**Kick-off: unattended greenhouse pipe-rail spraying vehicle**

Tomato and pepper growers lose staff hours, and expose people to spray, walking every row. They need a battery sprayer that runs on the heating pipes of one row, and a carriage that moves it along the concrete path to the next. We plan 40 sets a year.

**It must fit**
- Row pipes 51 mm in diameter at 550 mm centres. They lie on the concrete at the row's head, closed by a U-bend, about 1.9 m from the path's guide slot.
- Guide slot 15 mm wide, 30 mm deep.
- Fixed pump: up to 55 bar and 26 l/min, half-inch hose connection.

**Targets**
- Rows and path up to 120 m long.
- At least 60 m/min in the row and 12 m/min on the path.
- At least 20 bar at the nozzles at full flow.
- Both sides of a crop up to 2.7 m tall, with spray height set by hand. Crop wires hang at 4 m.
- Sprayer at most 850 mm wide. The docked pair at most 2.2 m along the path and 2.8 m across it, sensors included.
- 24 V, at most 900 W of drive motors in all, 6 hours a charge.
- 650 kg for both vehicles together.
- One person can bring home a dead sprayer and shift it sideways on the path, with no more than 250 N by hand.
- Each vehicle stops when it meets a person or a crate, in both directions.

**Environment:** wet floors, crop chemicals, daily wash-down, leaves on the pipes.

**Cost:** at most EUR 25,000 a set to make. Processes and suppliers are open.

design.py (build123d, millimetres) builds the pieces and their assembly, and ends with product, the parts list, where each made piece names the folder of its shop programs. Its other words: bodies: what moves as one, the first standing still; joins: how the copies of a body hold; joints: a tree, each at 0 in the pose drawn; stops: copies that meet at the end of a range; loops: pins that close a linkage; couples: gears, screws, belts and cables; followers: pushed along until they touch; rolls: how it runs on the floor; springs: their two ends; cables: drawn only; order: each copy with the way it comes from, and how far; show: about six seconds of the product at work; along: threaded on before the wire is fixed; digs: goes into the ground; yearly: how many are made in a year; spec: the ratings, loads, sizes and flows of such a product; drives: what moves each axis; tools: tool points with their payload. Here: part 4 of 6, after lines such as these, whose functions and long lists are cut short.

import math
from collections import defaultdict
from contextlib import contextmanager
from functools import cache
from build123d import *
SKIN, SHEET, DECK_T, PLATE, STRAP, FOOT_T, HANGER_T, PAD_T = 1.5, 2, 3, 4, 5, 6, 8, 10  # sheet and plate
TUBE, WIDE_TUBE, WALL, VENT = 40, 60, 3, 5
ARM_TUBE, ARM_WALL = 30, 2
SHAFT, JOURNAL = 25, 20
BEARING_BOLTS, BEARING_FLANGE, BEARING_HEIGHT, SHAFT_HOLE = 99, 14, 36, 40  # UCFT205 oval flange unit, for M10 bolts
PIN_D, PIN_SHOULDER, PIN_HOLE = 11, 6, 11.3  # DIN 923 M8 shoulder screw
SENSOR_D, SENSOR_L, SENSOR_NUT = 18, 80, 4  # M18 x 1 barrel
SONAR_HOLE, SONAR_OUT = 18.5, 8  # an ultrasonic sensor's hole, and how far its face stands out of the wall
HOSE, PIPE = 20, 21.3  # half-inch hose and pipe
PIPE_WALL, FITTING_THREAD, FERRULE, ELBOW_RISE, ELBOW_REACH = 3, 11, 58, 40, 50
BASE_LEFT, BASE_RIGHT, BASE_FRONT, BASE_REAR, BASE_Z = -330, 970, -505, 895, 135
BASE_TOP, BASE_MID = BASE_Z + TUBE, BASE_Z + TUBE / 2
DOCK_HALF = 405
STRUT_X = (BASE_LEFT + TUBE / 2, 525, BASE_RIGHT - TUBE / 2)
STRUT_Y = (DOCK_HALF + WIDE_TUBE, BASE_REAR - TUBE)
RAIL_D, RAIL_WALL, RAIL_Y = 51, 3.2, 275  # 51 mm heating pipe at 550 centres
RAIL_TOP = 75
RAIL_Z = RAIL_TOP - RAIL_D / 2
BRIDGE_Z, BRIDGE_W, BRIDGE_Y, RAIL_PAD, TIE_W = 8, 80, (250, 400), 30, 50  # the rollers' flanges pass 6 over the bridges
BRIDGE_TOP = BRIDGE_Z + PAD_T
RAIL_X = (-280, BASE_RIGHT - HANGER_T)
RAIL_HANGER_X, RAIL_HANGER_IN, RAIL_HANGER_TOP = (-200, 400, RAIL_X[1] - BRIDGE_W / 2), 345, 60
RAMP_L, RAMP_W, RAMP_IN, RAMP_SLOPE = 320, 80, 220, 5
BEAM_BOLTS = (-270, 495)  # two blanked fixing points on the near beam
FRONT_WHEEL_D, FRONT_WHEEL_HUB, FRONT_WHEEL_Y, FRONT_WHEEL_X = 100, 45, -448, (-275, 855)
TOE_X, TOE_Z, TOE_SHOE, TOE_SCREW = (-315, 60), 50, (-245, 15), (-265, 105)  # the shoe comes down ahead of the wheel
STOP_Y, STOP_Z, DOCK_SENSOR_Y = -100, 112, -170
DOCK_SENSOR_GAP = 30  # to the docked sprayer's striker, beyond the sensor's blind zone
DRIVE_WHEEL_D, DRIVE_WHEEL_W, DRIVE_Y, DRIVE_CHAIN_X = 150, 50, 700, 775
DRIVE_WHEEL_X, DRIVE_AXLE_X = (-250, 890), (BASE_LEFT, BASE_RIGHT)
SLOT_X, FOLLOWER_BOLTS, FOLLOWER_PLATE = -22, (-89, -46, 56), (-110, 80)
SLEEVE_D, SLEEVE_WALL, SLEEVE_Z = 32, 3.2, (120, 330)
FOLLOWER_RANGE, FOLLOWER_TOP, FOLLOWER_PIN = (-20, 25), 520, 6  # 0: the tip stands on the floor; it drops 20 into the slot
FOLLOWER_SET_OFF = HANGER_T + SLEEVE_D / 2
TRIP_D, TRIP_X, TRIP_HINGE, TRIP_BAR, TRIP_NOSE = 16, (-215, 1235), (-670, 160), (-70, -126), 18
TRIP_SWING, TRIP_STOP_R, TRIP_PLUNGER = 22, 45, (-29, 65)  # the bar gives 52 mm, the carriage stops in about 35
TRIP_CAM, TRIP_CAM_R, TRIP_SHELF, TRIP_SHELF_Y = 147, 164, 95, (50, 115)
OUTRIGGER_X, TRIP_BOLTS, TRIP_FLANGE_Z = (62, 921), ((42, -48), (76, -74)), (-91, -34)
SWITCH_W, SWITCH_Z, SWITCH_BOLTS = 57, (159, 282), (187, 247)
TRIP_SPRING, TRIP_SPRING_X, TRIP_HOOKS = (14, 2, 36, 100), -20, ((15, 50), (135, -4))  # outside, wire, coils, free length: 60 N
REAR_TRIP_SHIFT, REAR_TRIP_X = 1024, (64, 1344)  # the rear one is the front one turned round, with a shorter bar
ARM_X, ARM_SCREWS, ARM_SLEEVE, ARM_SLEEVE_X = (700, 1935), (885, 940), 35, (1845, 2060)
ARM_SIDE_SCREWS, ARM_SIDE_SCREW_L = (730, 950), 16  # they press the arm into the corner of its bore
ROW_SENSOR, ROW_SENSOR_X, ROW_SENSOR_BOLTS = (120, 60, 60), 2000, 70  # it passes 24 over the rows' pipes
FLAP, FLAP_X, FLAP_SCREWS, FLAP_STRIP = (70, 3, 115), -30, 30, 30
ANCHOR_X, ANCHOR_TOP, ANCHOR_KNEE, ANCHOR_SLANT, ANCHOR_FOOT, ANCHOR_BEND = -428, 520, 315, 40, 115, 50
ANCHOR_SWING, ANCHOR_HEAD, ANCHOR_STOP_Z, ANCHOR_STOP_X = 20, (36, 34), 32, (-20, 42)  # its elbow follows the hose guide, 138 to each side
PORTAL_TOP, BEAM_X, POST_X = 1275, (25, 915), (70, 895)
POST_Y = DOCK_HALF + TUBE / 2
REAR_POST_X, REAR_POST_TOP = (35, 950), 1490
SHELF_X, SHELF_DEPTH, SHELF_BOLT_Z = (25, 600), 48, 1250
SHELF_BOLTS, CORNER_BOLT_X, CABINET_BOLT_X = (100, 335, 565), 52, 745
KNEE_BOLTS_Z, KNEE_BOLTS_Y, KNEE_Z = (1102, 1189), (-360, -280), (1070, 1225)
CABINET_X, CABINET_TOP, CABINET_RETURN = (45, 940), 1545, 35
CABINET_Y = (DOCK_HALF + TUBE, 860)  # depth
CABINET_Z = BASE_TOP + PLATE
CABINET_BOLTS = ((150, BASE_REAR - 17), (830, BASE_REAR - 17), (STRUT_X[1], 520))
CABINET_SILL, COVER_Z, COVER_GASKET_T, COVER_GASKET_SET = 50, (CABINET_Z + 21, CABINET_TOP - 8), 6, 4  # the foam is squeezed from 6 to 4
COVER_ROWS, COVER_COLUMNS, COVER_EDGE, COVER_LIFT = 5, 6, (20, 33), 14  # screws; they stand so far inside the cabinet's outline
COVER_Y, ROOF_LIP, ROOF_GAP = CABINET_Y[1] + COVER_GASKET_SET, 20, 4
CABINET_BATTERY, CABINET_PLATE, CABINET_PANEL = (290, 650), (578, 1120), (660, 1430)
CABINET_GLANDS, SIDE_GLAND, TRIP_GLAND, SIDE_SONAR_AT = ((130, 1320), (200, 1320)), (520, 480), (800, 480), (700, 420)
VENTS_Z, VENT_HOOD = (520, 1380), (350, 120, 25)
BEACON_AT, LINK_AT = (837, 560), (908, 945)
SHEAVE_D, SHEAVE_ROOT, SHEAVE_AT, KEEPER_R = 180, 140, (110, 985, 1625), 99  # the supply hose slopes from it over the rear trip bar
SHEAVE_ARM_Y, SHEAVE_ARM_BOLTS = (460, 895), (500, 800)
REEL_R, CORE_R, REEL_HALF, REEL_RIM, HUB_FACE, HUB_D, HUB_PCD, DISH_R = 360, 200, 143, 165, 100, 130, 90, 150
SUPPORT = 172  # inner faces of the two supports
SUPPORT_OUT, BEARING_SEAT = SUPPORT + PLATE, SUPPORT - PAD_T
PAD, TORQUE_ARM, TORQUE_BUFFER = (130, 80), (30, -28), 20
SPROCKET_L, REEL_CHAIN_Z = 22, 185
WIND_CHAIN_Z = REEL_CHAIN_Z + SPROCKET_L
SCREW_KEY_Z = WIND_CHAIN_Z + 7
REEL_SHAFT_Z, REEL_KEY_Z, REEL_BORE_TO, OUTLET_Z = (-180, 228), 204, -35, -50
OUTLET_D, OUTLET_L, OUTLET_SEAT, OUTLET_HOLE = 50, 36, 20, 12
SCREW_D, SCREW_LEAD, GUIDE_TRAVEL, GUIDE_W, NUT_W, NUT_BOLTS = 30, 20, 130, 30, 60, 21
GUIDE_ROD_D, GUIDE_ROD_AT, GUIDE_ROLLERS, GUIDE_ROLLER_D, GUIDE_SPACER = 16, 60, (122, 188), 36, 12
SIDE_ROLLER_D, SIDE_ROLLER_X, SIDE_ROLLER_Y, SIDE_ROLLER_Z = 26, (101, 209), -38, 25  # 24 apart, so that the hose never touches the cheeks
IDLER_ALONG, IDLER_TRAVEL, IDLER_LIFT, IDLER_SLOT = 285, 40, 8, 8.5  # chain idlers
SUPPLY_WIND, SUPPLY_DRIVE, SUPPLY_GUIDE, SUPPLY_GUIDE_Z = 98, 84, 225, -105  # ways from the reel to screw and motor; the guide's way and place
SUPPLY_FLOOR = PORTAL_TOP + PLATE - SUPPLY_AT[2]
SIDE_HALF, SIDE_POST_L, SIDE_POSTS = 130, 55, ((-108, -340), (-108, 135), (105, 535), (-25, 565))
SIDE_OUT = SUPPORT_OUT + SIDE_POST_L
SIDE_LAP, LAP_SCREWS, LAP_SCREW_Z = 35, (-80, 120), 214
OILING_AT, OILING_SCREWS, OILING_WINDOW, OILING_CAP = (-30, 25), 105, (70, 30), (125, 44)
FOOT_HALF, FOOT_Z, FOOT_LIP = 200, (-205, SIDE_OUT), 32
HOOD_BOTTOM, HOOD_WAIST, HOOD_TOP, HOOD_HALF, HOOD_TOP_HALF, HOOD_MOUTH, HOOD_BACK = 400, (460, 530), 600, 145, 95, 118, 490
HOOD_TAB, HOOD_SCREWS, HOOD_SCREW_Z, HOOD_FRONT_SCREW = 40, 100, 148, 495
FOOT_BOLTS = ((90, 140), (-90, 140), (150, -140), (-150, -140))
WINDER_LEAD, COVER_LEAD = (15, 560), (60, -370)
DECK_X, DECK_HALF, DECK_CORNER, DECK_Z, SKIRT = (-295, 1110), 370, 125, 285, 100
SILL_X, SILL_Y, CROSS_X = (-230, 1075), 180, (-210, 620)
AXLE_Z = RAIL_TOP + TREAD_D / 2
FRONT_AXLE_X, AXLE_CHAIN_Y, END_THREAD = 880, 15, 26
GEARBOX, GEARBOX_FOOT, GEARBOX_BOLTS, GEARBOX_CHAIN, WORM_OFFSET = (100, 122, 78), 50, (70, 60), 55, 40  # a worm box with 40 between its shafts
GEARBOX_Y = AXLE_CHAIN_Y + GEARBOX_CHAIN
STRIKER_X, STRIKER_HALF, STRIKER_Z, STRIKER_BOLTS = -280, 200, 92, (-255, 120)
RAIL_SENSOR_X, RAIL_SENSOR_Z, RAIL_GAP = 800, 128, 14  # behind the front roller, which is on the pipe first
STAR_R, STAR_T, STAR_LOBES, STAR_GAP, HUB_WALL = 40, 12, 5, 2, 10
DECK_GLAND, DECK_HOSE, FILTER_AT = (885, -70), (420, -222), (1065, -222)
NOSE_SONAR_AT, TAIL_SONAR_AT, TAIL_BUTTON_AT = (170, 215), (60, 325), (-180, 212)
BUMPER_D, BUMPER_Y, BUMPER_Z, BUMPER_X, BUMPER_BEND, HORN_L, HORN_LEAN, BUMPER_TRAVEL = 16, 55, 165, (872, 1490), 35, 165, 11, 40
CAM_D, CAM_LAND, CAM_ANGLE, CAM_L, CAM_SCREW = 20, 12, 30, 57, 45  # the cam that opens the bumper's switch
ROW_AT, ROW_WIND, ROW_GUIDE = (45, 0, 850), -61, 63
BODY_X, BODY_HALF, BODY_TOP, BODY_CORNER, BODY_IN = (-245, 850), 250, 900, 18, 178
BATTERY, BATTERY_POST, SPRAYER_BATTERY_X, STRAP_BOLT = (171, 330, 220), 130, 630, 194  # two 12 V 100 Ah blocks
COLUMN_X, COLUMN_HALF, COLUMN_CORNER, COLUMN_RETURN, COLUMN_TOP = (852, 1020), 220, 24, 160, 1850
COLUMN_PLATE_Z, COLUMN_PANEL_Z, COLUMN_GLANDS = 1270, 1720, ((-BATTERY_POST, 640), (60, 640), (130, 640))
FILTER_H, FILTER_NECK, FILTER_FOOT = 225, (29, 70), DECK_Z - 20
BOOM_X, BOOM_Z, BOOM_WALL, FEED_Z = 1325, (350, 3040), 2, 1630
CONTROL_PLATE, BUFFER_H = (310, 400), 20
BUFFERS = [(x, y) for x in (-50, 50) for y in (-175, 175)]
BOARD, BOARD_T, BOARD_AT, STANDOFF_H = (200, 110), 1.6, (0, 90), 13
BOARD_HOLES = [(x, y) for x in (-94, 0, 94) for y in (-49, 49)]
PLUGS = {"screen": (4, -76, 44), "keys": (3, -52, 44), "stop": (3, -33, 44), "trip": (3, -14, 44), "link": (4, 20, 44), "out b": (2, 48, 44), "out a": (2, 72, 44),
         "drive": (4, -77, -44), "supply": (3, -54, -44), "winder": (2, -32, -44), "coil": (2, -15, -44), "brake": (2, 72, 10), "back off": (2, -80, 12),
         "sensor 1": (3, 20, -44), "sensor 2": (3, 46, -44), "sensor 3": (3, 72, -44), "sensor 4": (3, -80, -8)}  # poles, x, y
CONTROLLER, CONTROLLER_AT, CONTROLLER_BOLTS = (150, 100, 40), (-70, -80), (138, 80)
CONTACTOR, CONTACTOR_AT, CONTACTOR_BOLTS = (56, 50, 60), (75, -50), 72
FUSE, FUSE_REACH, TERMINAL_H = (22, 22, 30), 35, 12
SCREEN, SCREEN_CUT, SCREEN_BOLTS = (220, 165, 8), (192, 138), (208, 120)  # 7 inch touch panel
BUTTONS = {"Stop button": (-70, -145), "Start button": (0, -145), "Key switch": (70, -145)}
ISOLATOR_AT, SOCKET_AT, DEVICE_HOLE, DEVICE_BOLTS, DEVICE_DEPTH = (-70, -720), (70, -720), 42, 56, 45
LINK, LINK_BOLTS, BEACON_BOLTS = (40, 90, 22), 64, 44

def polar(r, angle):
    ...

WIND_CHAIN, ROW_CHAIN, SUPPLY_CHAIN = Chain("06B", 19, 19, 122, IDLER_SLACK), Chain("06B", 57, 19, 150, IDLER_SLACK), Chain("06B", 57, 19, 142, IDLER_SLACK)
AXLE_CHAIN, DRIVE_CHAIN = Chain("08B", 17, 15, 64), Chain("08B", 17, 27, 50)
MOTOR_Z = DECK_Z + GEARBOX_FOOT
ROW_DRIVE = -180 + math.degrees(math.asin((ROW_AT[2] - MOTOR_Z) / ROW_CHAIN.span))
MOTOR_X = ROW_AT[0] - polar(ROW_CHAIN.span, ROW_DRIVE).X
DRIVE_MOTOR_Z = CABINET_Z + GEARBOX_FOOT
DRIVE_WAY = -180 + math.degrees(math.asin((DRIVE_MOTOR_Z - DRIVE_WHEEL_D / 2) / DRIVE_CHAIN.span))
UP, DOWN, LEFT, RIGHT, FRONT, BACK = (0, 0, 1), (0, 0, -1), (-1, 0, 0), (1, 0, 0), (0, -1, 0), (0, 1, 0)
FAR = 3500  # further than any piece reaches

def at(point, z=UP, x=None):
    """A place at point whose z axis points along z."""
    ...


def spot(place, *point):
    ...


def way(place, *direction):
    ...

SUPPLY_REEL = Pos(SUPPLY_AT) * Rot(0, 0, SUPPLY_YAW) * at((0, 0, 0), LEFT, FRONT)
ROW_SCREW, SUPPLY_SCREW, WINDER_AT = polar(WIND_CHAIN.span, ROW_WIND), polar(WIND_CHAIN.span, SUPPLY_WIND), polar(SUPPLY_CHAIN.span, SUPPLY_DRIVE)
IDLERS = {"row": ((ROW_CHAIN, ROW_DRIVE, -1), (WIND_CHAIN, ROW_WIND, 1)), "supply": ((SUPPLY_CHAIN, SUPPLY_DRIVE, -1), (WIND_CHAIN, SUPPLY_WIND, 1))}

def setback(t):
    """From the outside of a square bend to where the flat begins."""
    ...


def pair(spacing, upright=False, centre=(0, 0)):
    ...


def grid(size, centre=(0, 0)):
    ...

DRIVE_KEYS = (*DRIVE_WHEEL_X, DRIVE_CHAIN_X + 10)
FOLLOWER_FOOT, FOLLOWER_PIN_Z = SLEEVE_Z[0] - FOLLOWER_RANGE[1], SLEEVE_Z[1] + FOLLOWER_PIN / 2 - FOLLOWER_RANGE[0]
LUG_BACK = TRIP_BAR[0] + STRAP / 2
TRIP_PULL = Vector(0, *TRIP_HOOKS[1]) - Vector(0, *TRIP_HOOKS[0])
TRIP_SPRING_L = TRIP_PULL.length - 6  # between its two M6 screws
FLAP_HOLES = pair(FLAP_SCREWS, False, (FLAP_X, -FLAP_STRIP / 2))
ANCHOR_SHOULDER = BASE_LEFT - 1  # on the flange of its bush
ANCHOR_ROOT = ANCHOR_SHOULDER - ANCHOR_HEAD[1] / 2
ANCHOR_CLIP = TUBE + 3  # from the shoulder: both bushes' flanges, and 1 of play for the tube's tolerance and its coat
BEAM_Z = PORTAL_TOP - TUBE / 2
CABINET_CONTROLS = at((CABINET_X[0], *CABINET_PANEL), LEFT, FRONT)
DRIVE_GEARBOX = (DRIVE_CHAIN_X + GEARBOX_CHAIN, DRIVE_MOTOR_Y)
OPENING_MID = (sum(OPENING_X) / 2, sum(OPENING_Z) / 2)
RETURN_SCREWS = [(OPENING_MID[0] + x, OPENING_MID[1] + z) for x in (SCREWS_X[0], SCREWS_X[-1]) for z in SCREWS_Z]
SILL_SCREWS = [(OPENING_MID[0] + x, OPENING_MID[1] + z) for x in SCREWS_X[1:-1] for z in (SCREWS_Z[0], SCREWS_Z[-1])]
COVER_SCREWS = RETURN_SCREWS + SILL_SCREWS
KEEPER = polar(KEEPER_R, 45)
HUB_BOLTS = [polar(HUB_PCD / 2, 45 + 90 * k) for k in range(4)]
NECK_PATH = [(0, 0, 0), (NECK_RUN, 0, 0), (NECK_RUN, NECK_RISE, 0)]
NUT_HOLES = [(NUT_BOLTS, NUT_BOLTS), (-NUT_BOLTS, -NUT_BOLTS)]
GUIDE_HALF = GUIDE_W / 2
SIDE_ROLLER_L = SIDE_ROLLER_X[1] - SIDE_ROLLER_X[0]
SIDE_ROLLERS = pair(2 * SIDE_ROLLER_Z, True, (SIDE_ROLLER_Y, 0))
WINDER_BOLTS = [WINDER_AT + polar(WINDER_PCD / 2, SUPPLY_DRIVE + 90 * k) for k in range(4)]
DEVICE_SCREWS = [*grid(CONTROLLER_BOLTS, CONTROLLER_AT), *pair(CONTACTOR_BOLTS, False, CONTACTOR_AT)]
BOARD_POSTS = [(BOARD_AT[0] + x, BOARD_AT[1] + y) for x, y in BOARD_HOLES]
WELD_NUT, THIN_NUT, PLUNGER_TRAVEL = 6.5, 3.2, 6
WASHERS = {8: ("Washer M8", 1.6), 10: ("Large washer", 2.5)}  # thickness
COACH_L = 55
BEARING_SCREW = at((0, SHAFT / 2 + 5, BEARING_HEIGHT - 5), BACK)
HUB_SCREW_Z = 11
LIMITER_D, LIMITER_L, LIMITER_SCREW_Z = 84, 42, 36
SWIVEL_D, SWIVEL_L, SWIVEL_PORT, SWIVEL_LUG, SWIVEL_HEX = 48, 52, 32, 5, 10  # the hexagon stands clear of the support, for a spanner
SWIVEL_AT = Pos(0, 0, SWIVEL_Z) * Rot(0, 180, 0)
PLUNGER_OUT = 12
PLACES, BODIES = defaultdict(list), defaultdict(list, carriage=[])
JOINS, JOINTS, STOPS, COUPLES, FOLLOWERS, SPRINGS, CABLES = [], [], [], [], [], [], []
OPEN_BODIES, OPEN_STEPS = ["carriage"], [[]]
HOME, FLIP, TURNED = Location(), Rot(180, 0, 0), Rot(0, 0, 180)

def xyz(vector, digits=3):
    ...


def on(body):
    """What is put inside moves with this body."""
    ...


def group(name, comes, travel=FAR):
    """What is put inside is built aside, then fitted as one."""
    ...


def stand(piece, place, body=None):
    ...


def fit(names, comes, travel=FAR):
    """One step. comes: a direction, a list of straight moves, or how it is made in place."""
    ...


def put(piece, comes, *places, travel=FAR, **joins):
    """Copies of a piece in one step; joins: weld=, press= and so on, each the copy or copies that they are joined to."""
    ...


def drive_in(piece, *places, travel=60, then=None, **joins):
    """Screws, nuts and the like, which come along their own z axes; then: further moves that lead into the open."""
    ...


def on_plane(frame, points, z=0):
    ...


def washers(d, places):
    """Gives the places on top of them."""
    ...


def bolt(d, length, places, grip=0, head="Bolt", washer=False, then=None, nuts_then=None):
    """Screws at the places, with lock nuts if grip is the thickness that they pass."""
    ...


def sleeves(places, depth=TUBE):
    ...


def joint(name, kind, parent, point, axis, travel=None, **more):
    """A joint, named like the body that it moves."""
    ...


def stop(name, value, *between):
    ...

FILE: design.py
def cable(d, finish, *corners, body=None, radius=None):
    """Straight runs between the corners, joined by arcs; a body's name or a radius among them holds for what follows it."""
    points, bodies, radii, body = [], [], [], body or OPEN_BODIES[-1]
    for corner in corners:
        if isinstance(corner, str):
            body = corner
        elif isinstance(corner, int):
            radius = corner
        else:
            points.append(Vector(corner))
            bodies.append(body)
            radii.append(radius or 5 * d)
    runs = [b - a for a, b in zip(points, points[1:])]
    wanted = [0, *[r * math.tan(math.radians(a.get_angle(b)) / 2) for r, a, b in zip(radii[1:], runs, runs[1:])], 0]
    share = [min(1, run.length / (a + b + 1e-6)) for run, a, b in zip(runs, wanted, wanted[1:])]
    cuts = [w * min(a, b) for w, a, b in zip(wanted, [1, *share], [*share, 1])]
    through = []
    for k, run in enumerate(runs):
        heading = run.normalized()
        ends = [(bodies[k], points[k] + heading * cuts[k]), (bodies[k + 1], points[k + 1] - heading * cuts[k + 1])]
        if (ends[1][1] - ends[0][1]).length < d / 2:
            del ends[0 if k else 1]
        for name, point in ends:
            if not through or (point - Vector(through[-1][1])).length > 0.1:
                through.append([name, xyz(point, 2), xyz(heading)])
    CABLES.append({"d": d, "finish": finish, "through": through})


def bearing(place, body, comes=None, turn=0):
    inner = place * Rot(0, 0, turn)
    fit([stand("Bearing housing", place), stand("Bearing ring", inner, body), stand("Bearing set screw", inner * BEARING_SCREW, body)], comes or way(place, *UP))


def bearing_bolts(place):
    bolt(10, 25, on_plane(place, pair(BEARING_BOLTS), BEARING_FLANGE))


def set_screw(place, bore, z):
    drive_in("Set screw M6x10", place * at((-bore / 2 - HUB_WALL, 0, z), LEFT), travel=15)


def sprocket(size, teeth, bore, place, comes=None, travel=60):
    name = put(f"Sprocket {size} {teeth}T {bore}", comes or way(place, *UP), place, travel=travel)
    set_screw(place, bore, HUB_SCREW_Z)
    return name


def chain_drive(piece, place, follows, drive, between):
    COUPLES.append({"follows": follows, "drive": drive, "between": between, "belt": put(piece, "wound", place)})


def sensor(place, wall, thickness, then=None, piece="Proximity sensor", *plunger):
    """A barrel sensor or switch and its two nuts; wall: from its face to the plate that holds it."""
    with group(f"sensor {len(PLACES['Sensor nut']) // 2 + 1}", way(place, *DOWN), 150):
        fit([stand(piece, place), *plunger], UP)
        drive_in("Sensor nut", place * Pos(0, 0, wall) * FLIP, travel=100)
    drive_in("Sensor nut", place * Pos(0, 0, wall + thickness), travel=SENSOR_L - wall - thickness + 2, then=then)


def glands(*places, wall, then=None):
    drive_in("Cable gland", *places)
    drive_in("Gland nut", *[p * Pos(0, 0, -wall) * FLIP for p in places], travel=20, then=then)


def hose_fittings(piece, *ports):
    """A nipple in each port, and on it the hose's end, which stands still while its nut is turned."""
    drive_in("Hose nipple", *ports, travel=30)
    drive_in(piece, *ports, travel=30)


def wheel(kind, body, parent, place, hub, bolt_d, length, cheek, comes):
    fit([stand(f"{kind} bearings", place, parent), stand(kind, place, body)], comes)
    bolt(bolt_d, length, [place * Pos(0, 0, hub / 2 + cheek)], hub + 2 * cheek)
    joint(body, "hinge", parent, place.position, way(place, *UP))


def shoulder_pins(*places):
    return drive_in("Pivot screw M8", *[p * Pos(0, 0, PIN_SHOULDER) for p in places])


# ---------------------------------------------------------------- what both vehicles share
def buffers(frame, wall):
    drive_in("Rubber buffer", *on_plane(frame, BUFFERS, -BUFFER_H))
    bolt(8, 10, [p * FLIP for p in on_plane(frame, BUFFERS, -BUFFER_H - wall)], head="Button screw")


def control_gear(name, frame, comes):
    """The plate with board, controller and contactor, on its rubber buffers."""
    board = frame * Pos(*BOARD_AT, STANDOFF_H)
    with group(f"{name} control gear", comes):
        plate = put("Control plate", UP, frame)
        put("Standoff", way(frame, *DOWN), *on_plane(frame, BOARD_POSTS), travel=30, press=plate)
        drive_in("Clinch nut M4", *[p * FLIP for p in on_plane(frame, DEVICE_SCREWS)], travel=20, press=plate)
        with group(f"{name} board", way(frame, *UP)):
            bare = put("Control board", UP, board)
            for poles, x, y in PLUGS.values():
                drive_in(f"Plug {poles}-pole", board * Pos(x, y, BOARD_T), solder=bare)
        bolt(3, 6, on_plane(board, BOARD_HOLES, BOARD_T), head="Pan screw")
        for piece, centre in (("Motor controller", CONTROLLER_AT), ("Contactor", CONTACTOR_AT)):
            drive_in(piece, frame * Pos(*centre, DECK_T))
        bolt(4, 10, on_plane(frame, DEVICE_SCREWS, DECK_T + 4), head="Pan screw")
    bolt(8, 10, on_plane(frame, BUFFERS, DECK_T), head="Button screw")


def controls(frame, *out):
    """Touch screen, buttons, main switch and charging socket in a panel; out: the moves that lead from behind it into the open."""
    drive_in("Touch screen", frame)
    for piece, centre in (*BUTTONS.items(), ("Main switch", ISOLATOR_AT), ("Charging socket", SOCKET_AT)):
        drive_in(piece, frame * Pos(*centre))
    drive_in("Contact block", *[p * FLIP for p in on_plane(frame, BUTTONS.values(), -SKIN)], travel=100)
    screws = grid(SCREEN_BOLTS) + pair(DEVICE_BOLTS, True, ISOLATOR_AT) + pair(DEVICE_BOLTS, True, SOCKET_AT)
    bolt(4, 8, [p * FLIP for p in on_plane(frame, screws, -SKIN)], head="Pan screw", then=[way(frame, 0, 0, -80), *out])


def optical_link(place, wall, then):
    drive_in("Optical link", place)
    bolt(4, 8, [p * FLIP for p in on_plane(place, pair(LINK_BOLTS, True), -wall)], head="Pan screw", then=then)


PLUS_TERMINAL = Pos(BATTERY[0] / 2, -BATTERY_POST, SHEET + BATTERY[2] + TERMINAL_H)


def batteries(name, frame, floor, comes):
    with group(f"{name} batteries", comes):
        put("Battery tray", UP, frame)
        for x, turn in ((-BATTERY[0] / 2, 0), (BATTERY[0] / 2, 180)):
            put("Battery", UP, frame * Pos(x, 0, SHEET) * Rot(0, 0, turn))
        put("Battery strap", UP, frame * Pos(0, 0, SHEET))
        put("Fuse", UP, frame * PLUS_TERMINAL)
        bolt(8, 12, [frame * PLUS_TERMINAL * Pos(0, 0, DECK_T)])
    bolt(8, 20, on_plane(frame, pair(2 * STRAP_BOLT), 2 * SHEET), 2 * SHEET + floor, then=(0, 0, 300))


def reel_support(name, piece, place, frame, side, screw, wind, nuts):
    """A support with its pad, bearing, the reversing screw's bush and the nuts for the covers; side: +1 at the drive."""
    inward = frame * (FLIP if side > 0 else HOME)
    support = put(piece, UP, place)
    for nut in nuts:
        drive_in("Clinch nut M6", nut, travel=20, press=support)
    drive_in(f"{name.title()} bearing pad", inward * Pos(0, 0, -SUPPORT), weld=support)
    bearing(inward * Pos(0, 0, -BEARING_SEAT), f"{name} reel", turn=-side * wind - 90)  # the set screw faces the reel's key holes
    bearing_bolts(inward * Pos(0, 0, -BEARING_SEAT))
    drive_in("Screw bush", frame * Pos(screw) * (FLIP if side > 0 else HOME) * Pos(0, 0, -SUPPORT), press=support)


def idlers(name, frame):
    """A roller on each of a reel's chains; the outer nut frees it to be pushed along its slot."""
    for k, (chain, turn, side) in enumerate(IDLERS[name], 1):
        seat = frame * Rot(0, 0, turn) * Pos(chain.idler(side)) * Rot(0, 0, -side * chain.lean) * Pos(0, 0, SUPPORT_OUT)
        drive_in("Coach bolt", seat * Pos(0, 0, -PLATE) * FLIP, travel=COACH_L + 10)
        piece, lift = ("Idler spacer", IDLER_LIFT) if chain is WIND_CHAIN else WASHERS[8]
        drive_in(piece, seat)
        drive_in("Roller spacer", seat * Pos(0, 0, lift))
        with on(f"{name} idler {k}"):
            drive_in("Guide roller", seat * Pos(0, 0, lift + GUIDE_HALF))
        joint(f"{name} idler {k}", "hinge", OPEN_BODIES[-1], spot(seat, 0, 0, lift + GUIDE_HALF), way(seat, *UP))
        drive_in("Nut M8", *washers(8, [seat * Pos(0, 0, lift + GUIDE_W)]))


HOSE_BLACK, TAIL_BEND, TAIL_RUN = "#1d1e21 rubber", 70, 19
TAIL_START = Vector(NECK_PATH[-1]) + Vector(0, FERRULE)
HOSE_TAIL = TAIL_START, TAIL_START + Vector(0, TAIL_RUN), TAIL_START + Vector(0, TAIL_RUN) + polar(TAIL_RUN, 120)


def reel(name, frame):
    """The drum is welded shut round the shaft and coated there, with the shaft masked; the hose's end goes in through the core's window."""
    drive_end, swivel_end = way(frame, *UP), way(frame, *DOWN)
    with on(f"{name} reel"):
        shaft = put("Reel shaft", UP, frame)
        boss = put("Outlet boss", swivel_end, frame * Pos(0, 0, OUTLET_Z), weld=shaft)
        neck = frame * Pos(OUTLET_SEAT, 0, OUTLET_Z)
        put("Gooseneck", way(frame, *RIGHT), neck, weld=boss)
        for end in (frame, frame * FLIP):
            drive_in("Reel hub", end * Pos(0, 0, HUB_FACE - HANGER_T), travel=FAR, weld=shaft)
        with group(f"{name} core", swivel_end):
            core = put("Reel core", drive_end, frame, weld=put("Reel flange", UP, frame * FLIP))
        drive_in("Reel flange", frame, travel=FAR, weld=core)
        for end in (frame * FLIP, frame):
            bolt(8, 12, on_plane(end, HUB_BOLTS, HUB_FACE + SHEET), head="Button screw")
            drive_in("Reel spacer", end * Pos(0, 0, HUB_FACE), travel=FAR)
        hose_fittings("Hose end", neck * at(NECK_PATH[-1], BACK))
    cable(HOSE, HOSE_BLACK, *[spot(neck, *p) for p in HOSE_TAIL], body=f"{name} reel", radius=TAIL_BEND)


def hose_guide(name, frame, screw_at, wind, guide, z):
    """Reversing screw, rod and the carrier with its four rollers."""
    screw, carrier = frame * Pos(screw_at), frame * Pos(screw_at) * Rot(0, 0, guide) * Pos(0, 0, z)
    drive_end, swivel_end = way(frame, *UP), way(frame, *DOWN)
    unit = [stand("Reversing nut", carrier, f"{name} guide"), stand("Reversing screw", screw * Rot(0, 0, wind), f"{name} screw")]
    fit(unit, UP)
    with on(f"{name} guide"):
        with group(f"{name} guide cheek", swivel_end):
            cheek = put("Guide cheek", UP, carrier * Pos(0, 0, -GUIDE_HALF - DECK_T))
            put("Side roller plate", drive_end, *[carrier * Pos(x, 0) for x in (SIDE_ROLLER_X[0] - DECK_T, SIDE_ROLLER_X[1])], weld=cheek)
        put("Guide slider", drive_end, carrier * Pos(GUIDE_ROD_AT, 0))
        put("Roller spacer", drive_end, *on_plane(carrier, [(x, 0) for x in GUIDE_ROLLERS], -GUIDE_HALF))
        for k, x in enumerate(GUIDE_ROLLERS, 1):
            with on(f"{name} guide roller {k}"):
                put("Guide roller", drive_end, carrier * Pos(x, 0))
            joint(f"{name} guide roller {k}", "hinge", f"{name} guide", spot(carrier, x, 0, 0), drive_end)
        put("Guide cheek", drive_end, carrier * Pos(0, 0, GUIDE_HALF))
        bolt(6, 45, on_plane(carrier, NUT_HOLES, GUIDE_HALF + DECK_T), GUIDE_W + 2 * DECK_T)
        bolt(8, 50, on_plane(carrier, [(x, 0) for x in GUIDE_ROLLERS], GUIDE_HALF + DECK_T), GUIDE_W + 2 * DECK_T)
        axles = [carrier * at((SIDE_ROLLER_X[1], *p), RIGHT) for p in SIDE_ROLLERS]
        for k, axle in enumerate(axles, 1):
            with group(f"{name} side roller {k}", way(carrier, *FRONT)):
                put("Side spacer", UP, axle * Pos(0, 0, -SIDE_ROLLER_L))
                with on(f"{name} side roller {k}"):
                    drive_in("Side roller", axle * Pos(0, 0, -SIDE_ROLLER_L / 2), travel=FAR)
            joint(f"{name} side roller {k}", "hinge", f"{name} guide", spot(axle, 0, 0, -SIDE_ROLLER_L / 2), way(axle, *UP))
        bolt(8, 130, [axle * Pos(0, 0, DECK_T) for axle in axles], SIDE_ROLLER_L + 2 * DECK_T)
    put("Guide rod", drive_end, frame * Pos(screw_at + polar(GUIDE_ROD_AT, guide)))
    parent = OPEN_BODIES[-1]
    joint(f"{name} reel", "hinge", parent, frame.position, drive_end)
    joint(f"{name} screw", "hinge", parent, screw.position, drive_end)
    joint(f"{name} guide", "slide", parent, carrier.position, drive_end, (-GUIDE_TRAVEL - z, GUIDE_TRAVEL - z))
    COUPLES.append({"follows": f"{name} guide", "drive": f"{name} screw", "ratio": SCREW_LEAD / 360, "between": unit, "unit": True})


def limiter_turn(chain, wind, drive):
    """How the motor's shaft stands when its chain lies in both sprockets."""
    return drive + chain.driven(wind - drive, -90 - drive)


def reel_drive(name, frame, screw_at, wind, guide, chain, drive, motor):
    """What goes on outside the supports: rod screws, swivel, sprockets, limiter and guide chain. The bearings' set screws are tightened before the hose is wound on."""
    rod, turned = frame * Pos(screw_at + polar(GUIDE_ROD_AT, guide)), frame * Rot(0, 0, wind)
    for end in (rod, rod * FLIP):
        bolt(8, 16, [end * Pos(0, 0, SUPPORT_OUT)])
    swivel, buffer = frame * SWIVEL_AT, frame * Pos(*TORQUE_ARM, -SUPPORT_OUT) * FLIP
    drive_in("Torque buffer", buffer)
    fit([stand("Swivel", swivel), stand("Swivel stem", turned * SWIVEL_AT, f"{name} reel")], way(frame, *DOWN), 30)
    bolt(6, 12, [buffer * Pos(0, 0, TORQUE_BUFFER + SWIVEL_LUG)], head="Button screw")
    hose_fittings("Hose end", swivel * at((SWIVEL_D / 2 + 4, 0, SWIVEL_PORT), RIGHT))
    with on(f"{name} reel"):
        put("Hose pack", "wound", turned)
        put("Key 8x7x40", way(turned, *RIGHT), turned * Pos(0, 0, REEL_KEY_Z), travel=20)
        big = sprocket("06B", chain.teeth[0], SHAFT, turned * Pos(0, 0, REEL_CHAIN_Z))
        small = sprocket("06B", WIND_CHAIN.teeth[0], SHAFT, turned * Pos(0, 0, WIND_CHAIN_Z))
    with on(f"{name} screw"):
        screw = turned * Pos(WIND_CHAIN.span, 0) * Rot(0, 0, WIND_CHAIN.driven(0, 0))
        put("Key 6x6x22", way(screw, *RIGHT), screw * Pos(0, 0, SCREW_KEY_Z), travel=20)
        winder = sprocket("06B", WIND_CHAIN.teeth[1], JOURNAL, screw * Pos(0, 0, WIND_CHAIN_Z))
    with on(motor):
        place = frame * Pos(polar(chain.span, drive)) * Pos(0, 0, REEL_CHAIN_Z) * Rot(0, 0, limiter_turn(chain, wind, drive))
        limiter = drive_in("Torque limiter", place)
        set_screw(place, JOURNAL, LIMITER_SCREW_Z)
    chain_drive("Guide chain", turned * Pos(0, 0, WIND_CHAIN_Z), f"{name} screw", f"{name} reel", [winder, small])
    return frame * Pos(0, 0, REEL_CHAIN_Z) * Rot(0, 0, drive), big, limiter


# ---------------------------------------------------------------- the carriage
FRONT_TUBE_Y, BEAM_Y = BASE_FRONT + TUBE / 2, DOCK_HALF + WIDE_TUBE / 2
DRIVE_BEARINGS = [at((x + side * TUBE / 2, DRIVE_Y, DRIVE_WHEEL_D / 2), (-side, 0, 0)) for x, side in zip(STRUT_X, (1, 1, -1))]
FRONT_HINGE = Pos(0, *TRIP_HINGE)
REAR_HINGE = Pos(REAR_TRIP_SHIFT, BASE_FRONT + BASE_REAR, 0) * TURNED * FRONT_HINGE


def weld_carriage():
    near = put("Near beam", UP, (0, -BEAM_Y, BASE_MID))
    front = put("Front tube", FRONT, (0, FRONT_TUBE_Y, BASE_MID), weld=near)
    end = put("End tube", UP, (STRUT_X[0], 0, BASE_MID), weld=near)
    far = put("Far beam", BACK, (0, BEAM_Y, BASE_MID), weld=end)
    struts = put("Strut", BACK, *[(x, STRUT_Y[0], BASE_MID) for x in STRUT_X], weld=far)
    rear = put("Rear tube", BACK, (0, BASE_REAR - TUBE / 2, BASE_MID), weld=struts)
    ends = []
    for side, beam, turn in ((-1, near, TURNED), (1, far, HOME)):
        pads = []
        for place in (Pos(x, 0, 0) * turn for x in RAIL_HANGER_X):
            bridge = put("Rail bridge", DOWN, place * Pos(0, 0, BRIDGE_Z + PAD_T / 2), weld=put("Rail hanger", DOWN, place, weld=beam))
            pads.append(put("Rail pad", UP, place * Pos(0, RAIL_Y, BRIDGE_TOP), weld=bridge))
        last = put("Ramp hanger", RIGHT, Pos(BASE_RIGHT - HANGER_T / 2, 0, 0) * turn, weld=bridge)
        put("Dock rail", UP, Pos(RAIL_X[0], side * RAIL_Y, RAIL_Z) * Rot(90, 0, 0), weld=[*pads, last])
        heel = BASE_RIGHT + setback(PLATE) * math.sin(math.radians(RAMP_SLOPE))
        put("Ramp", RIGHT, Pos(heel, side * (RAMP_IN + RAMP_W / 2), RAIL_TOP - 1) * Rot(0, RAMP_SLOPE, 0), weld=last)
        ends.append(bridge)
    put("Gauge tie", DOWN, (RAIL_HANGER_X[-1], 0, BRIDGE_TOP), weld=ends)
    put("Wheel cheek", DOWN, *[(x + s, FRONT_WHEEL_Y, FRONT_WHEEL_D / 2) for x in FRONT_WHEEL_X for s in (-FRONT_WHEEL_HUB / 2 - FOOT_T, FRONT_WHEEL_HUB / 2)], weld=[front, near])
    put("Toe guard", DOWN, (0, BASE_FRONT + 1, 0), weld=front)
    put("Stop plate", LEFT, (BASE_LEFT - HANGER_T, 0, STOP_Z), weld=end)
    for place, strut in zip(DRIVE_BEARINGS, struts):
        put("Drive hanger", DOWN, place * Pos(0, 0, -PAD_T), weld=strut)
    for hinge, tube in ((FRONT_HINGE, front), (REAR_HINGE, rear)):
        for piece, x in zip(("Switch outrigger", "Stop outrigger"), OUTRIGGER_X):
            put(piece, way(hinge, *FRONT), hinge * Pos(x, 0, 0), weld=tube)
    put("Weld nut M8", UP, *[(x, FRONT_TUBE_Y, BASE_TOP) for x in ARM_SCREWS], weld=front)
    put("Weld nut M8", FRONT, *[at((x, BASE_FRONT, BASE_MID), FRONT) for x in ARM_SIDE_SCREWS], weld=front)
    put("Weld nut M8", UP, *[(x, -BEAM_Y, BASE_TOP) for x in BEAM_BOLTS], weld=near)
    posts = [put(piece, UP, (x, -POST_Y, BASE_TOP), weld=near) for piece, x in zip(("Left post", "Right post"), POST_X)]
    put("Front beam", UP, (0, -POST_Y, BEAM_Z), weld=posts)
    posts = put("Rear post", UP, *[(x, POST_Y, BASE_TOP) for x in REAR_POST_X], weld=far)
    put("Rear beam", UP, (0, POST_Y, BEAM_Z), weld=posts)


def plug(piece, tube, point, out):
    put(piece, out, at(point, out, None if out == UP or out == DOWN else BACK), travel=20, press=tube)


def fit_cabinet():
    for x, out in zip(BEAM_X, (LEFT, RIGHT)):
        plug("Tube plug 40x40", "Front beam-1", (x, -POST_Y, BEAM_Z), out)
    for k, x in enumerate(REAR_POST_X, 1):
        plug("Tube plug 40x40", f"Rear post-{k}", (x, POST_Y, REAR_POST_TOP), UP)
    plug("Tube plug 40x40", "Front tube-1", (BASE_LEFT, FRONT_TUBE_Y, BASE_MID), LEFT)
    for x, out in ((BASE_LEFT, LEFT), (BASE_RIGHT, RIGHT)):
        plug("Tube plug 40x40", "Rear tube-1", (x, BASE_REAR - TUBE / 2, BASE_MID), out)
        plug("Tube plug 60x40", "Near beam-1", (x, -BEAM_Y, BASE_MID), out)
        plug("Tube plug 60x40", "Far beam-1", (x, BEAM_Y, BASE_MID), out)
    face = -DOCK_HALF - TUBE
    portal_bolts = [*[at((x, face, SHELF_BOLT_Z), FRONT) for x in SHELF_BOLTS], *[at((POST_X[0], face, z), FRONT) for z in KNEE_BOLTS_Z]]
    sleeves([*[p * Pos(0, 0, -TUBE) * FLIP for p in portal_bolts], at((CORNER_BOLT_X, -DOCK_HALF, SHELF_BOLT_Z), BACK),
             *[at((x, CABINET_Y[0], SHELF_BOLT_Z), BACK) for x in (*SHELF_BOLTS, CABINET_BOLT_X)]])
    sleeves([Pos(*p, BASE_TOP) for p in CABINET_BOLTS])
    with group("cabinet", BACK):
        shell = put("Cabinet shell", UP, HOME)
        drive_in("Clinch nut M6", *[at((x, CABINET_Y[1] - SKIN, z), FRONT) for x, z in RETURN_SCREWS], travel=20, then=(0, 0, FAR), press=shell)
        sills = []
        for side, place in enumerate((Pos(OPENING_MID[0], CABINET_Y[1], CABINET_Z), Pos(OPENING_MID[0], CABINET_Y[1], CABINET_TOP - SKIN) * Rot(0, 180, 0))):
            with group(f"cabinet sill {side + 1}", BACK):
                sills.append(put("Cabinet sill", UP, place, weld=shell))
                drive_in("Clinch nut M6", *[at((x, CABINET_Y[1] - SKIN, z), FRONT) for x, z in SILL_SCREWS[side::2]], travel=20, press=sills[-1])
        put("Cabinet floor", DOWN, (0, 0, BASE_TOP), weld=[shell, sills[0]])
        put("Cabinet roof", UP, (0, 0, CABINET_TOP), weld=[shell, sills[1]])
        sensor(SIDE_SONAR, SONAR_OUT, SKIN, piece="Ultrasonic sensor")
        drive_in("Beacon", Pos(*BEACON_AT, CABINET_TOP))
        bolt(4, 8, [Pos(*p, CABINET_TOP - SKIN) * FLIP for p in pair(BEACON_BOLTS, False, BEACON_AT)], head="Pan screw")
        optical_link(CABINET_LINK, SKIN, (-100, 0, 0))
        glands(*[at((x, CABINET_Y[0], z), FRONT) for x, z in CABINET_GLANDS], wall=SKIN)
        glands(at((CABINET_X[0], *SIDE_GLAND), LEFT), wall=SKIN, then=[(100, 0, 0), (0, FAR, 0)])
        glands(at((CABINET_X[1], *TRIP_GLAND), RIGHT), wall=SKIN, then=(-100, 0, 0))
        controls(CABINET_CONTROLS, (0, 0, -CABINET_SILL), (0, FAR, 0))
        buffers(CARRIAGE_GEAR, SKIN)
    bolt(8, 55, [Pos(*p, CABINET_Z) for p in CABINET_BOLTS], PLATE + TUBE, then=(0, FAR, 0))
    put("Shelf", UP, (0, 0, PORTAL_TOP))
    put("Knee", [(0, 20, 0), (-FAR, 0, 0)], (SHELF_X[0], -DOCK_HALF, 0))
    bolt(10, 60, portal_bolts, TUBE + PLATE, washer=True)
    bolt(8, 55, [at((CORNER_BOLT_X, face, SHELF_BOLT_Z), FRONT)], TUBE + PLATE)
    bolt(8, 20, [at((SHELF_X[0] - PLATE, y, SHELF_BOLT_Z), LEFT) for y in KNEE_BOLTS_Y], 2 * PLATE)
    bolt(10, 60, [at((x, DOCK_HALF - PLATE, SHELF_BOLT_Z), FRONT) for x in SHELF_BOLTS], PLATE + TUBE + SKIN, washer=True)
    bolt(10, 60, [at((CABINET_BOLT_X, DOCK_HALF, SHELF_BOLT_Z), FRONT)], TUBE + SKIN, washer=True)


CABINET_LINK, COLUMN_LINK = at((LINK_AT[0], CABINET_Y[0], LINK_AT[1]), FRONT), at((LINK_AT[0], COLUMN_HALF, LINK_AT[1]), BACK)
CARRIAGE_MOTOR = at((*DRIVE_GEARBOX, DRIVE_MOTOR_Z), RIGHT, BACK)
CARRIAGE_GEAR = at((CABINET_PLATE[0], CABINET_Y[0] + SKIN + BUFFER_H, CABINET_PLATE[1]), BACK, LEFT)
CARRIAGE_BATTERIES = Pos(*CABINET_BATTERY, CABINET_Z)
OVER_SILL = [(0, 0, CABINET_SILL + 5), (0, FAR, 0)]
# It watches the strip beside the cabinet, 1100 wide, into which the ramps, the sprayer's nose and the sensing arm move when the carriage reverses
SIDE_SONAR = at((CABINET_X[1] + SONAR_OUT, *SIDE_SONAR_AT), LEFT)


def fit_running_gear():
    output = CARRIAGE_MOTOR * Rot(0, 0, DRIVE_WAY)
    with group("carriage gearmotor", OVER_SILL):
        fit([stand("Carriage gearmotor", CARRIAGE_MOTOR), stand("Carriage motor shaft", output, "carriage motor")], UP)
        with on("carriage motor"):
            pinion = sprocket("08B", DRIVE_CHAIN.teeth[0], JOURNAL, output * Pos(0, 0, -GEARBOX_CHAIN) * FLIP)
    bolt(8, 16, [Pos(*p, BASE_TOP) * FLIP for p in grid(GEARBOX_BOLTS[::-1], DRIVE_GEARBOX)], washer=True)
    axle = at((0, DRIVE_Y, DRIVE_WHEEL_D / 2), RIGHT, BACK) * Rot(0, 0, DRIVE_WAY + DRIVE_CHAIN.driven(0, 0))
    with group("drive axle", DOWN), on("drive axle"):
        put("Drive axle", UP, axle)
        with on("carriage"):
            bearing(DRIVE_BEARINGS[1], "drive axle", LEFT)
        put("Key 8x7x40", way(axle, *RIGHT), *[axle * Pos(0, 0, x) for x in DRIVE_KEYS], travel=20)
        gear = sprocket("08B", DRIVE_CHAIN.teeth[1], SHAFT, axle * Pos(0, 0, DRIVE_CHAIN_X), travel=FAR)
        for x, turn, comes in zip(DRIVE_WHEEL_X, (HOME, FLIP), (LEFT, RIGHT)):
            put("Drive wheel", comes, axle * Pos(0, 0, x) * turn)
            set_screw(axle * Pos(0, 0, x) * turn, SHAFT, DRIVE_WHEEL_W / 2 + 7)
        with on("carriage"):
            for place in DRIVE_BEARINGS[::2]:
                bearing(place, "drive axle")
    for place in DRIVE_BEARINGS:
        bearing_bolts(place)
    joint("drive axle", "hinge", "carriage", axle.position, RIGHT)
    joint("carriage motor", "hinge", "carriage", output.position, RIGHT)
    chain_drive("Carriage chain", output * Pos(0, 0, -GEARBOX_CHAIN), "carriage motor", "drive axle", [pinion, gear])
    bolt(6, 16, [at((TOE_SCREW[0], BASE_FRONT + 1, TOE_SCREW[1]), FRONT)], PLATE, head="Button screw", nuts_then=(0, 0, -FAR))
    for k, x in enumerate(FRONT_WHEEL_X, 1):
        wheel("Front wheel", f"front wheel {k}", "carriage", at((x, FRONT_WHEEL_Y, FRONT_WHEEL_D / 2), LEFT), FRONT_WHEEL_HUB, 12, 75, FOOT_T, DOWN)
    for name, seat, tubes, length in (("front follower", Pos(SLOT_X, BASE_FRONT, 0), TUBE + WIDE_TUBE, 120), ("rear follower", Pos(SLOT_X, BASE_REAR, 0) * TURNED, TUBE, 60)):
        axis = seat * Pos(0, -FOLLOWER_SET_OFF)
        sleeves([seat * at((x, 0, BASE_MID), FRONT) for x in FOLLOWER_BOLTS], tubes)
        with group(name, way(seat, *FRONT)):
            plate = put("Follower plate", UP, seat * Pos(0, 0, BASE_MID))
            sleeve = put("Follower sleeve", UP, axis * Pos(0, 0, SLEEVE_Z[0]), weld=plate)
            with on(name):
                rod = put("Follower rod", UP, axis * Pos(0, 0, FOLLOWER_FOOT))
                tip = put("Slot tip", DOWN, axis * Pos(0, 0, FOLLOWER_FOOT))
                pin = drive_in("Follower pin", axis * at((-20, 0, FOLLOWER_PIN_Z), RIGHT), press=rod)
        bolt(10, length, [seat * at((x, -HANGER_T, BASE_MID), FRONT) for x in FOLLOWER_BOLTS], HANGER_T + tubes)
        joint(name, "slide", "carriage", axis.position, UP, FOLLOWER_RANGE, holds_by="load")  # it hangs by its weight until the floor lifts it
        stop(name, FOLLOWER_RANGE[0], pin, sleeve)
        stop(name, FOLLOWER_RANGE[1], tip, sleeve)


SWITCH_AT = Pos(OUTRIGGER_X[0] + TRIP_PLUNGER[0], TRIP_PLUNGER[1], 0)
ARM_Y, ARM_Z = BASE_FRONT + TUBE - WALL - ARM_TUBE / 2, BASE_Z + WALL + ARM_TUBE / 2  # in the corner of the bore
ROW_SENSOR_AT = Pos(ROW_SENSOR_X, ARM_Y, ARM_Z + ARM_TUBE / 2 + ARM_WALL - ARM_SLEEVE)
# It is taught to switch a stopping distance ahead of the end stop, so that the creeping sprayer is at rest when it gets there
DOCK_SENSOR = at((STRIKER_X - DOCK_SENSOR_GAP, DOCK_SENSOR_Y, STOP_Z), LEFT)
ANCHOR_ELBOWS = at((ANCHOR_ROOT, 0, ANCHOR_FOOT), DOWN, BACK), at((ANCHOR_X, 0, ANCHOR_TOP), UP, RIGHT)

def fit_trip_bar(name, piece, hinge):
    """The bar on its two hangers, its spring and its switch."""
    cam, end = (hinge * Pos(x - (PIN_SHOULDER + STRAP) / 2, 0, 0) for x in OUTRIGGER_X)
    switch, body, lifted = hinge * SWITCH_AT, f"{name} bar", f"{name} plunger"
    with group(body, way(hinge, *FRONT)), on(body):
        bar = put(piece, UP, hinge * Pos(0, *TRIP_BAR))
        put("Trip lug", UP, cam * Pos(0, LUG_BACK, 0), weld=bar)
        hanger = put("Stop hanger", way(hinge, *RIGHT), end, weld=bar)
        with group(f"{name} cam", way(hinge, *BACK)):
            lifter = put("Trip cam", UP, hinge * Pos(SWITCH_AT.position.X, 0, 0), weld=put("Cam hanger", UP, cam))
        bolt(10, 25, [cam * at((x, LUG_BACK - STRAP, z), FRONT) for x, z in TRIP_BOLTS], 2 * STRAP)
    pins = shoulder_pins(*[hinge * at((x, y, 0), LEFT) for x, y in ((OUTRIGGER_X[0], 0), (OUTRIGGER_X[1], 0), (OUTRIGGER_X[1], TRIP_STOP_R))])
    joint(body, "hinge", "carriage", hinge.position, way(hinge, *RIGHT), (0, TRIP_SWING))
    for value in (0, TRIP_SWING):
        stop(body, value, hanger, pins[2])
    for holder, face, hook, thickness, length in zip((body, "carriage"), (cam, hinge * Pos(OUTRIGGER_X[0], 0, 0)), TRIP_HOOKS, (STRAP, HANGER_T), (30, 40)):
        seat = face * at((0, *hook), LEFT)
        with group(f"{name} hook {length}", way(seat, *UP), 30), on(holder):
            put(f"Bolt M6x{length}", UP, seat * Pos(0, 0, length - thickness))
            drive_in("Thin nut M6", seat * Pos(0, 0, THIN_NUT) * FLIP)
    coil = hinge * at(Vector(OUTRIGGER_X[0] + TRIP_SPRING_X, *TRIP_HOOKS[0]) + TRIP_PULL.normalized() * 3, TRIP_PULL.normalized(), RIGHT)
    SPRINGS.append({"copy": put("Trip spring", way(coil, *FRONT), coil, travel=16), "from": [body, xyz(coil.position)], "to": ["carriage", xyz(spot(coil, 0, 0, TRIP_SPRING_L))]})
    plunger = stand("Trip switch plunger", switch * Pos(0, 0, TRIP_CAM), lifted)
    fit([stand("Trip switch", switch), plunger], UP)
    bolt(5, 65, [switch * at((-TRIP_PLUNGER[0] - SWITCH_W, 0, z), LEFT) for z in SWITCH_BOLTS], head="Cap screw")
    joint(lifted, "slide", "carriage", spot(switch, 0, 0, TRIP_CAM), UP, (0, PLUNGER_TRAVEL))
    FOLLOWERS.append({"joint": lifted, "between": [plunger, lifter], "toward": -1})


def fit_outside():
    """Trip bars, sensing arm, end stop and hose anchor."""
    fit_trip_bar("trip", "Trip bar", FRONT_HINGE)
    fit_trip_bar("rear trip", "Rear trip bar", REAR_HINGE)
    with group("sensing arm", RIGHT):
        arm = put("Sensor arm", UP, (ROW_SENSOR_X, ARM_Y, ARM_Z))
        sleeve = put("Arm sleeve", RIGHT, ROW_SENSOR_AT * Pos(0, 0, ARM_SLEEVE / 2), weld=arm)
        put("Row sensor", DOWN, ROW_SENSOR_AT)
        bolt(6, 12, on_plane(ROW_SENSOR_AT, pair(ROW_SENSOR_BOLTS), ARM_WALL), head="Cap screw", then=(0, 0, ARM_SLEEVE))
        face = ROW_SENSOR_AT * Pos(0, -ROW_SENSOR[1] / 2, 0)
        put("Sensor flap", FRONT, face)
        put("Flap strip", FRONT, face * Pos(0, -FLAP[1], 0))
        bolt(6, 12, [face * at((x, -FLAP[1] - SHEET, z), FRONT) for x, z in FLAP_HOLES], head="Button screw")
        plug("Tube plug 35x35", sleeve, spot(ROW_SENSOR_AT, ARM_SLEEVE_X[1] - ROW_SENSOR_X, 0, ARM_SLEEVE / 2), RIGHT)
    bolt(8, ARM_SIDE_SCREW_L, [at((x, ARM_Y - ARM_TUBE / 2 - ARM_SIDE_SCREW_L, BASE_MID), FRONT) for x in ARM_SIDE_SCREWS], head="Set screw")
    drive_in("Thin nut M8", *[Pos(x, FRONT_TUBE_Y, BASE_TOP + WELD_NUT) for x in ARM_SCREWS])
    bolt(8, 25, [Pos(x, FRONT_TUBE_Y, ARM_Z + ARM_TUBE / 2 + 25) for x in ARM_SCREWS])
    with group("end stop", LEFT):
        put("Bolt M20x140", UP, at((STRIKER_X - 140, STOP_Y, STOP_Z), LEFT))
        put("Nut M20", RIGHT, at((BASE_LEFT - HANGER_T, STOP_Y, STOP_Z), LEFT))
    put("Nut M20", RIGHT, at((BASE_LEFT, STOP_Y, STOP_Z), RIGHT))
    sensor(DOCK_SENSOR, DOCK_SENSOR.position.X - BASE_LEFT, HANGER_T, piece="Dock sensor")
    bolt(8, 12, [Pos(x, -BEAM_Y, BASE_TOP + WELD_NUT) for x in BEAM_BOLTS])
    fit_anchor()


def fit_anchor():
    """The row hose draws it sideways after the guide, so that the hose runs straight from its ferrule into the rollers."""
    pivot = at((ANCHOR_SHOULDER, 0, BASE_MID), RIGHT, UP)
    for x, out in ((BASE_LEFT, LEFT), (BASE_LEFT + TUBE, RIGHT)):
        drive_in("Screw bush", at((x, 0, BASE_MID), out), press="End tube-1")
    with on("anchor"):
        with group("hose anchor", LEFT):
            pipe = put("Anchor pipe", UP, (ANCHOR_ROOT, 0, 0))
            plate = put("Anchor plate", DOWN, (ANCHOR_ROOT, 0, BASE_MID + ANCHOR_STOP_Z), weld=pipe)
            journal = put("Anchor pivot", DOWN, pivot, weld=pipe)
            for place in ANCHOR_ELBOWS:
                hose_fittings("Hose elbow", place)
        drive_in("Circlip", pivot * Pos(0, 0, ANCHOR_CLIP), travel=20, snap=journal)
    joint("anchor", "hinge", "carriage", pivot.position, RIGHT, (-ANCHOR_SWING, ANCHOR_SWING), holds_by="load")
    for value in (-ANCHOR_SWING, ANCHOR_SWING):
        stop("anchor", value, plate, "End tube-1")


WINDER = SUPPLY_REEL * Pos(WINDER_AT) * Pos(0, 0, SUPPORT)
SIDE_GLAND_AT = SUPPLY_REEL * Pos(*COVER_LEAD, SIDE_OUT + SHEET)


def fit_supply_reel():
    frame = SUPPLY_REEL
    left, right = way(frame, *UP), way(frame, *DOWN)
    screws = [frame * at((x, HOOD_TOP, z), BACK) for z in (HOOD_SCREW_Z, -HOOD_SCREW_Z) for x, _ in pair(HOOD_SCREWS)] + [frame * at((HOOD_HALF, HOOD_FRONT_SCREW, -HOOD_SCREW_Z), RIGHT)]
    nuts = [p * Pos(0, 0, -SKIN - PLATE) * FLIP for p in screws]
    lap = [frame * at((SIDE_HALF + SHEET, y, LAP_SCREW_Z), RIGHT) for y in LAP_SCREWS]
    with group("supply reel", UP):
        reel_support("supply", "Reel side", frame, frame, 1, SUPPLY_SCREW, SUPPLY_WIND, nuts[:2] + [p * Pos(0, 0, -SHEET - PLATE) * FLIP for p in lap])
        idlers("supply", frame)
        drive_in("Cover post", *on_plane(frame, SIDE_POSTS, SUPPORT_OUT))
        bolt(6, 12, [p * FLIP for p in on_plane(frame, SIDE_POSTS, SUPPORT)], head="Button screw")
        turn = limiter_turn(SUPPLY_CHAIN, SUPPLY_WIND, SUPPLY_DRIVE)
        fit([stand("Reel gearmotor", WINDER * Rot(0, 0, SUPPLY_DRIVE + 45)), stand("Reel motor shaft", WINDER * Rot(0, 0, turn), "reel motor")], right)
        bolt(6, 12, on_plane(frame, WINDER_BOLTS, SUPPORT_OUT))
        glands(frame * Pos(*WINDER_LEAD, SUPPORT) * FLIP, wall=PLATE)
        with group("supply drum", right):
            reel("supply", frame * Rot(0, 0, SUPPLY_WIND))
        with group("supply guide", right):
            hose_guide("supply", frame, SUPPLY_SCREW, SUPPLY_WIND + WIND_CHAIN.driven(0, 0), SUPPLY_GUIDE, SUPPLY_GUIDE_Z)
        with group("reel stand", right):
            reel_support("supply", "Reel stand", frame, frame, -1, SUPPLY_SCREW, SUPPLY_WIND, nuts[2:])
        put("Reel foot", DOWN, frame)
        place, big, limiter = reel_drive("supply", frame, SUPPLY_SCREW, SUPPLY_WIND, SUPPLY_GUIDE, SUPPLY_CHAIN, SUPPLY_DRIVE, "reel motor")
        chain_drive("Supply reel chain", place, "reel motor", "supply reel", [limiter, big])
    joint("reel motor", "hinge", "carriage", WINDER.position, left)
    bolt(10, 25, [frame * at((x, SUPPLY_FLOOR - 2 * PLATE, z), FRONT) for x, z in FOOT_BOLTS], 3 * PLATE, then=(0, 0, -300), nuts_then=[(0, 0, 10), way(frame, 500, 0, 0)])
    with group("hood", right):
        hood = put("Hood", UP, frame)
        put("Hood end", right, frame * Pos(0, 0, FOOT_Z[0]), weld=hood)
    for row in (screws[:4], screws[4:]):
        bolt(6, 12, row, head="Button screw")
    with group("side cover", left):
        cover, cap_screws = put("Side cover", UP, frame * Pos(0, 0, SIDE_OUT)), pair(OILING_SCREWS, True, OILING_AT)
        drive_in("Clinch nut M6", *[p * FLIP for p in on_plane(frame, cap_screws, SIDE_OUT)], travel=20, press=cover)
        drive_in("Oiling cap", frame * Pos(*OILING_AT, SIDE_OUT + SHEET))
        bolt(6, 12, on_plane(frame, cap_screws, SIDE_OUT + SHEET + SKIN), head="Button screw")
        glands(SIDE_GLAND_AT, wall=SHEET)
    for row in (on_plane(frame, SIDE_POSTS, SIDE_OUT + SHEET), lap):
        bolt(6, 12, row, head="Button screw")


def fit_sheave():
    x, axle = SHEAVE_AT[0], at(SHEAVE_AT, LEFT)
    keeper, screws = Pos(0, KEEPER.X, KEEPER.Y) * axle, [Pos(x, y, CABINET_TOP + TUBE) for y in SHEAVE_ARM_BOLTS]
    with group("sheave arm", UP):
        arm = put("Sheave arm", UP, (x, 0, CABINET_TOP + TUBE / 2))
        put("Sheave cheek", BACK, *[Pos(s, 0, 0) * Pos(SHEAVE_AT) for s in (-TUBE / 2 - DECK_T, TUBE / 2)], weld=arm)
        for y, out in zip(SHEAVE_ARM_Y, (FRONT, BACK)):
            put("Tube plug 40x40", [Vector(out) * 14, (0, 0, -100)], at((x, y, CABINET_TOP + TUBE / 2), out), press=arm)
        sleeves(screws)
        wheel("Hose sheave", "hose sheave", "carriage", axle, TUBE, 10, 60, DECK_T, UP)
        put("Keeper spacer", UP, keeper * Pos(0, 0, -TUBE / 2))
        bolt(8, 60, [keeper * Pos(0, 0, TUBE / 2 + DECK_T)], TUBE + 2 * DECK_T)
    bolt(8, 55, screws, TUBE + SKIN, nuts_then=[(0, 0, -CABINET_SILL - 10), (0, FAR, 0)])


def build_carriage():
    weld_carriage()
    fit_cabinet()
    fit_running_gear()
    fit_outside()
    fit_supply_reel()
    fit_sheave()
    control_gear("carriage", CARRIAGE_GEAR, BACK)
    batteries("carriage", CARRIAGE_BATTERIES, PLATE, OVER_SILL)
    with group("cabinet cover", [(0, COVER_GASKET_T - COVER_GASKET_SET + 0.5, 0), (0, 0, -COVER_LIFT), (0, FAR, 0)]):  # it is pushed up under the roof's drip edge
        cover = put("Cabinet cover", UP, (0, COVER_Y, 0))
        put("Vent hood", BACK, *[(CABINET_BATTERY[0], COVER_Y + SKIN, z) for z in VENTS_Z], weld=cover)
        put("Cabinet gasket", FRONT, (0, COVER_Y, 0), glue=cover)
    bolt(6, 16, [at((x, COVER_Y + SKIN, z), BACK) for x, z in COVER_SCREWS], head="Button screw")


# ---------------------------------------------------------------- the sprayer
SPRAYER_MOTOR = at((MOTOR_X, GEARBOX_Y, MOTOR_Z), BACK, LEFT)
SPRAYER_GEAR = at((COLUMN_X[1] - SHEET - BUFFER_H, 0, COLUMN_PLATE_Z), LEFT, FRONT)
SPRAYER_BATTERIES = Pos(SPRAYER_BATTERY_X, 0, DECK_Z)
MOTOR_TURN = limiter_turn(ROW_CHAIN, ROW_WIND, ROW_DRIVE)
RAIL_SENSOR = Pos(RAIL_SENSOR_X, RAIL_Y, RAIL_TOP + RAIL_GAP)
PULSE_SENSOR = Pos(FRONT_AXLE_X, AXLE_CHAIN_Y, AXLE_Z + STAR_R + STAR_GAP)
NOSE_SWITCH = Pos(FRONT_AXLE_X, BUMPER_Y, BUMPER_Z + CAM_D / 2 + PLUNGER_OUT) * Rot(0, 0, 90)
# Each looks 2 m along the row and stops the sprayer, which needs 1.2 m from full speed on wet pipes. Where the pulse count expects the row's end or the dock,
# that one is passed over and the sprayer creeps at 150 mm/s, from which it stops within 26 mm
NOSE_SONAR, TAIL_SONAR = at((DECK_X[1] + SONAR_OUT, *NOSE_SONAR_AT), LEFT), at((BODY_X[0] - SONAR_OUT, *TAIL_SONAR_AT), RIGHT)
TAIL_BUTTON = Pos(*TAIL_BUTTON_AT, BODY_TOP)
FILTER_ELBOW = at((*FILTER_AT, FILTER_FOOT), DOWN, LEFT)
FEED = at((BOOM_X, 0, FEED_Z), FRONT, DOWN)
# The sprayer crosses the concrete on its flanges, 24 lower than on the dock, and its treads roll level onto the U-bend of the row's own pipes; it runs 137 m, to the end of its hose.
SPRAYER_TRAVEL, CLEAR_OF_DOCK = 6900, 2000


def axle_bearings(x):
    return [at((x, side * (SILL_Y + TUBE / 2), AXLE_Z), (0, -side, 0), (side, 0, 0)) for side in (-1, 1)]
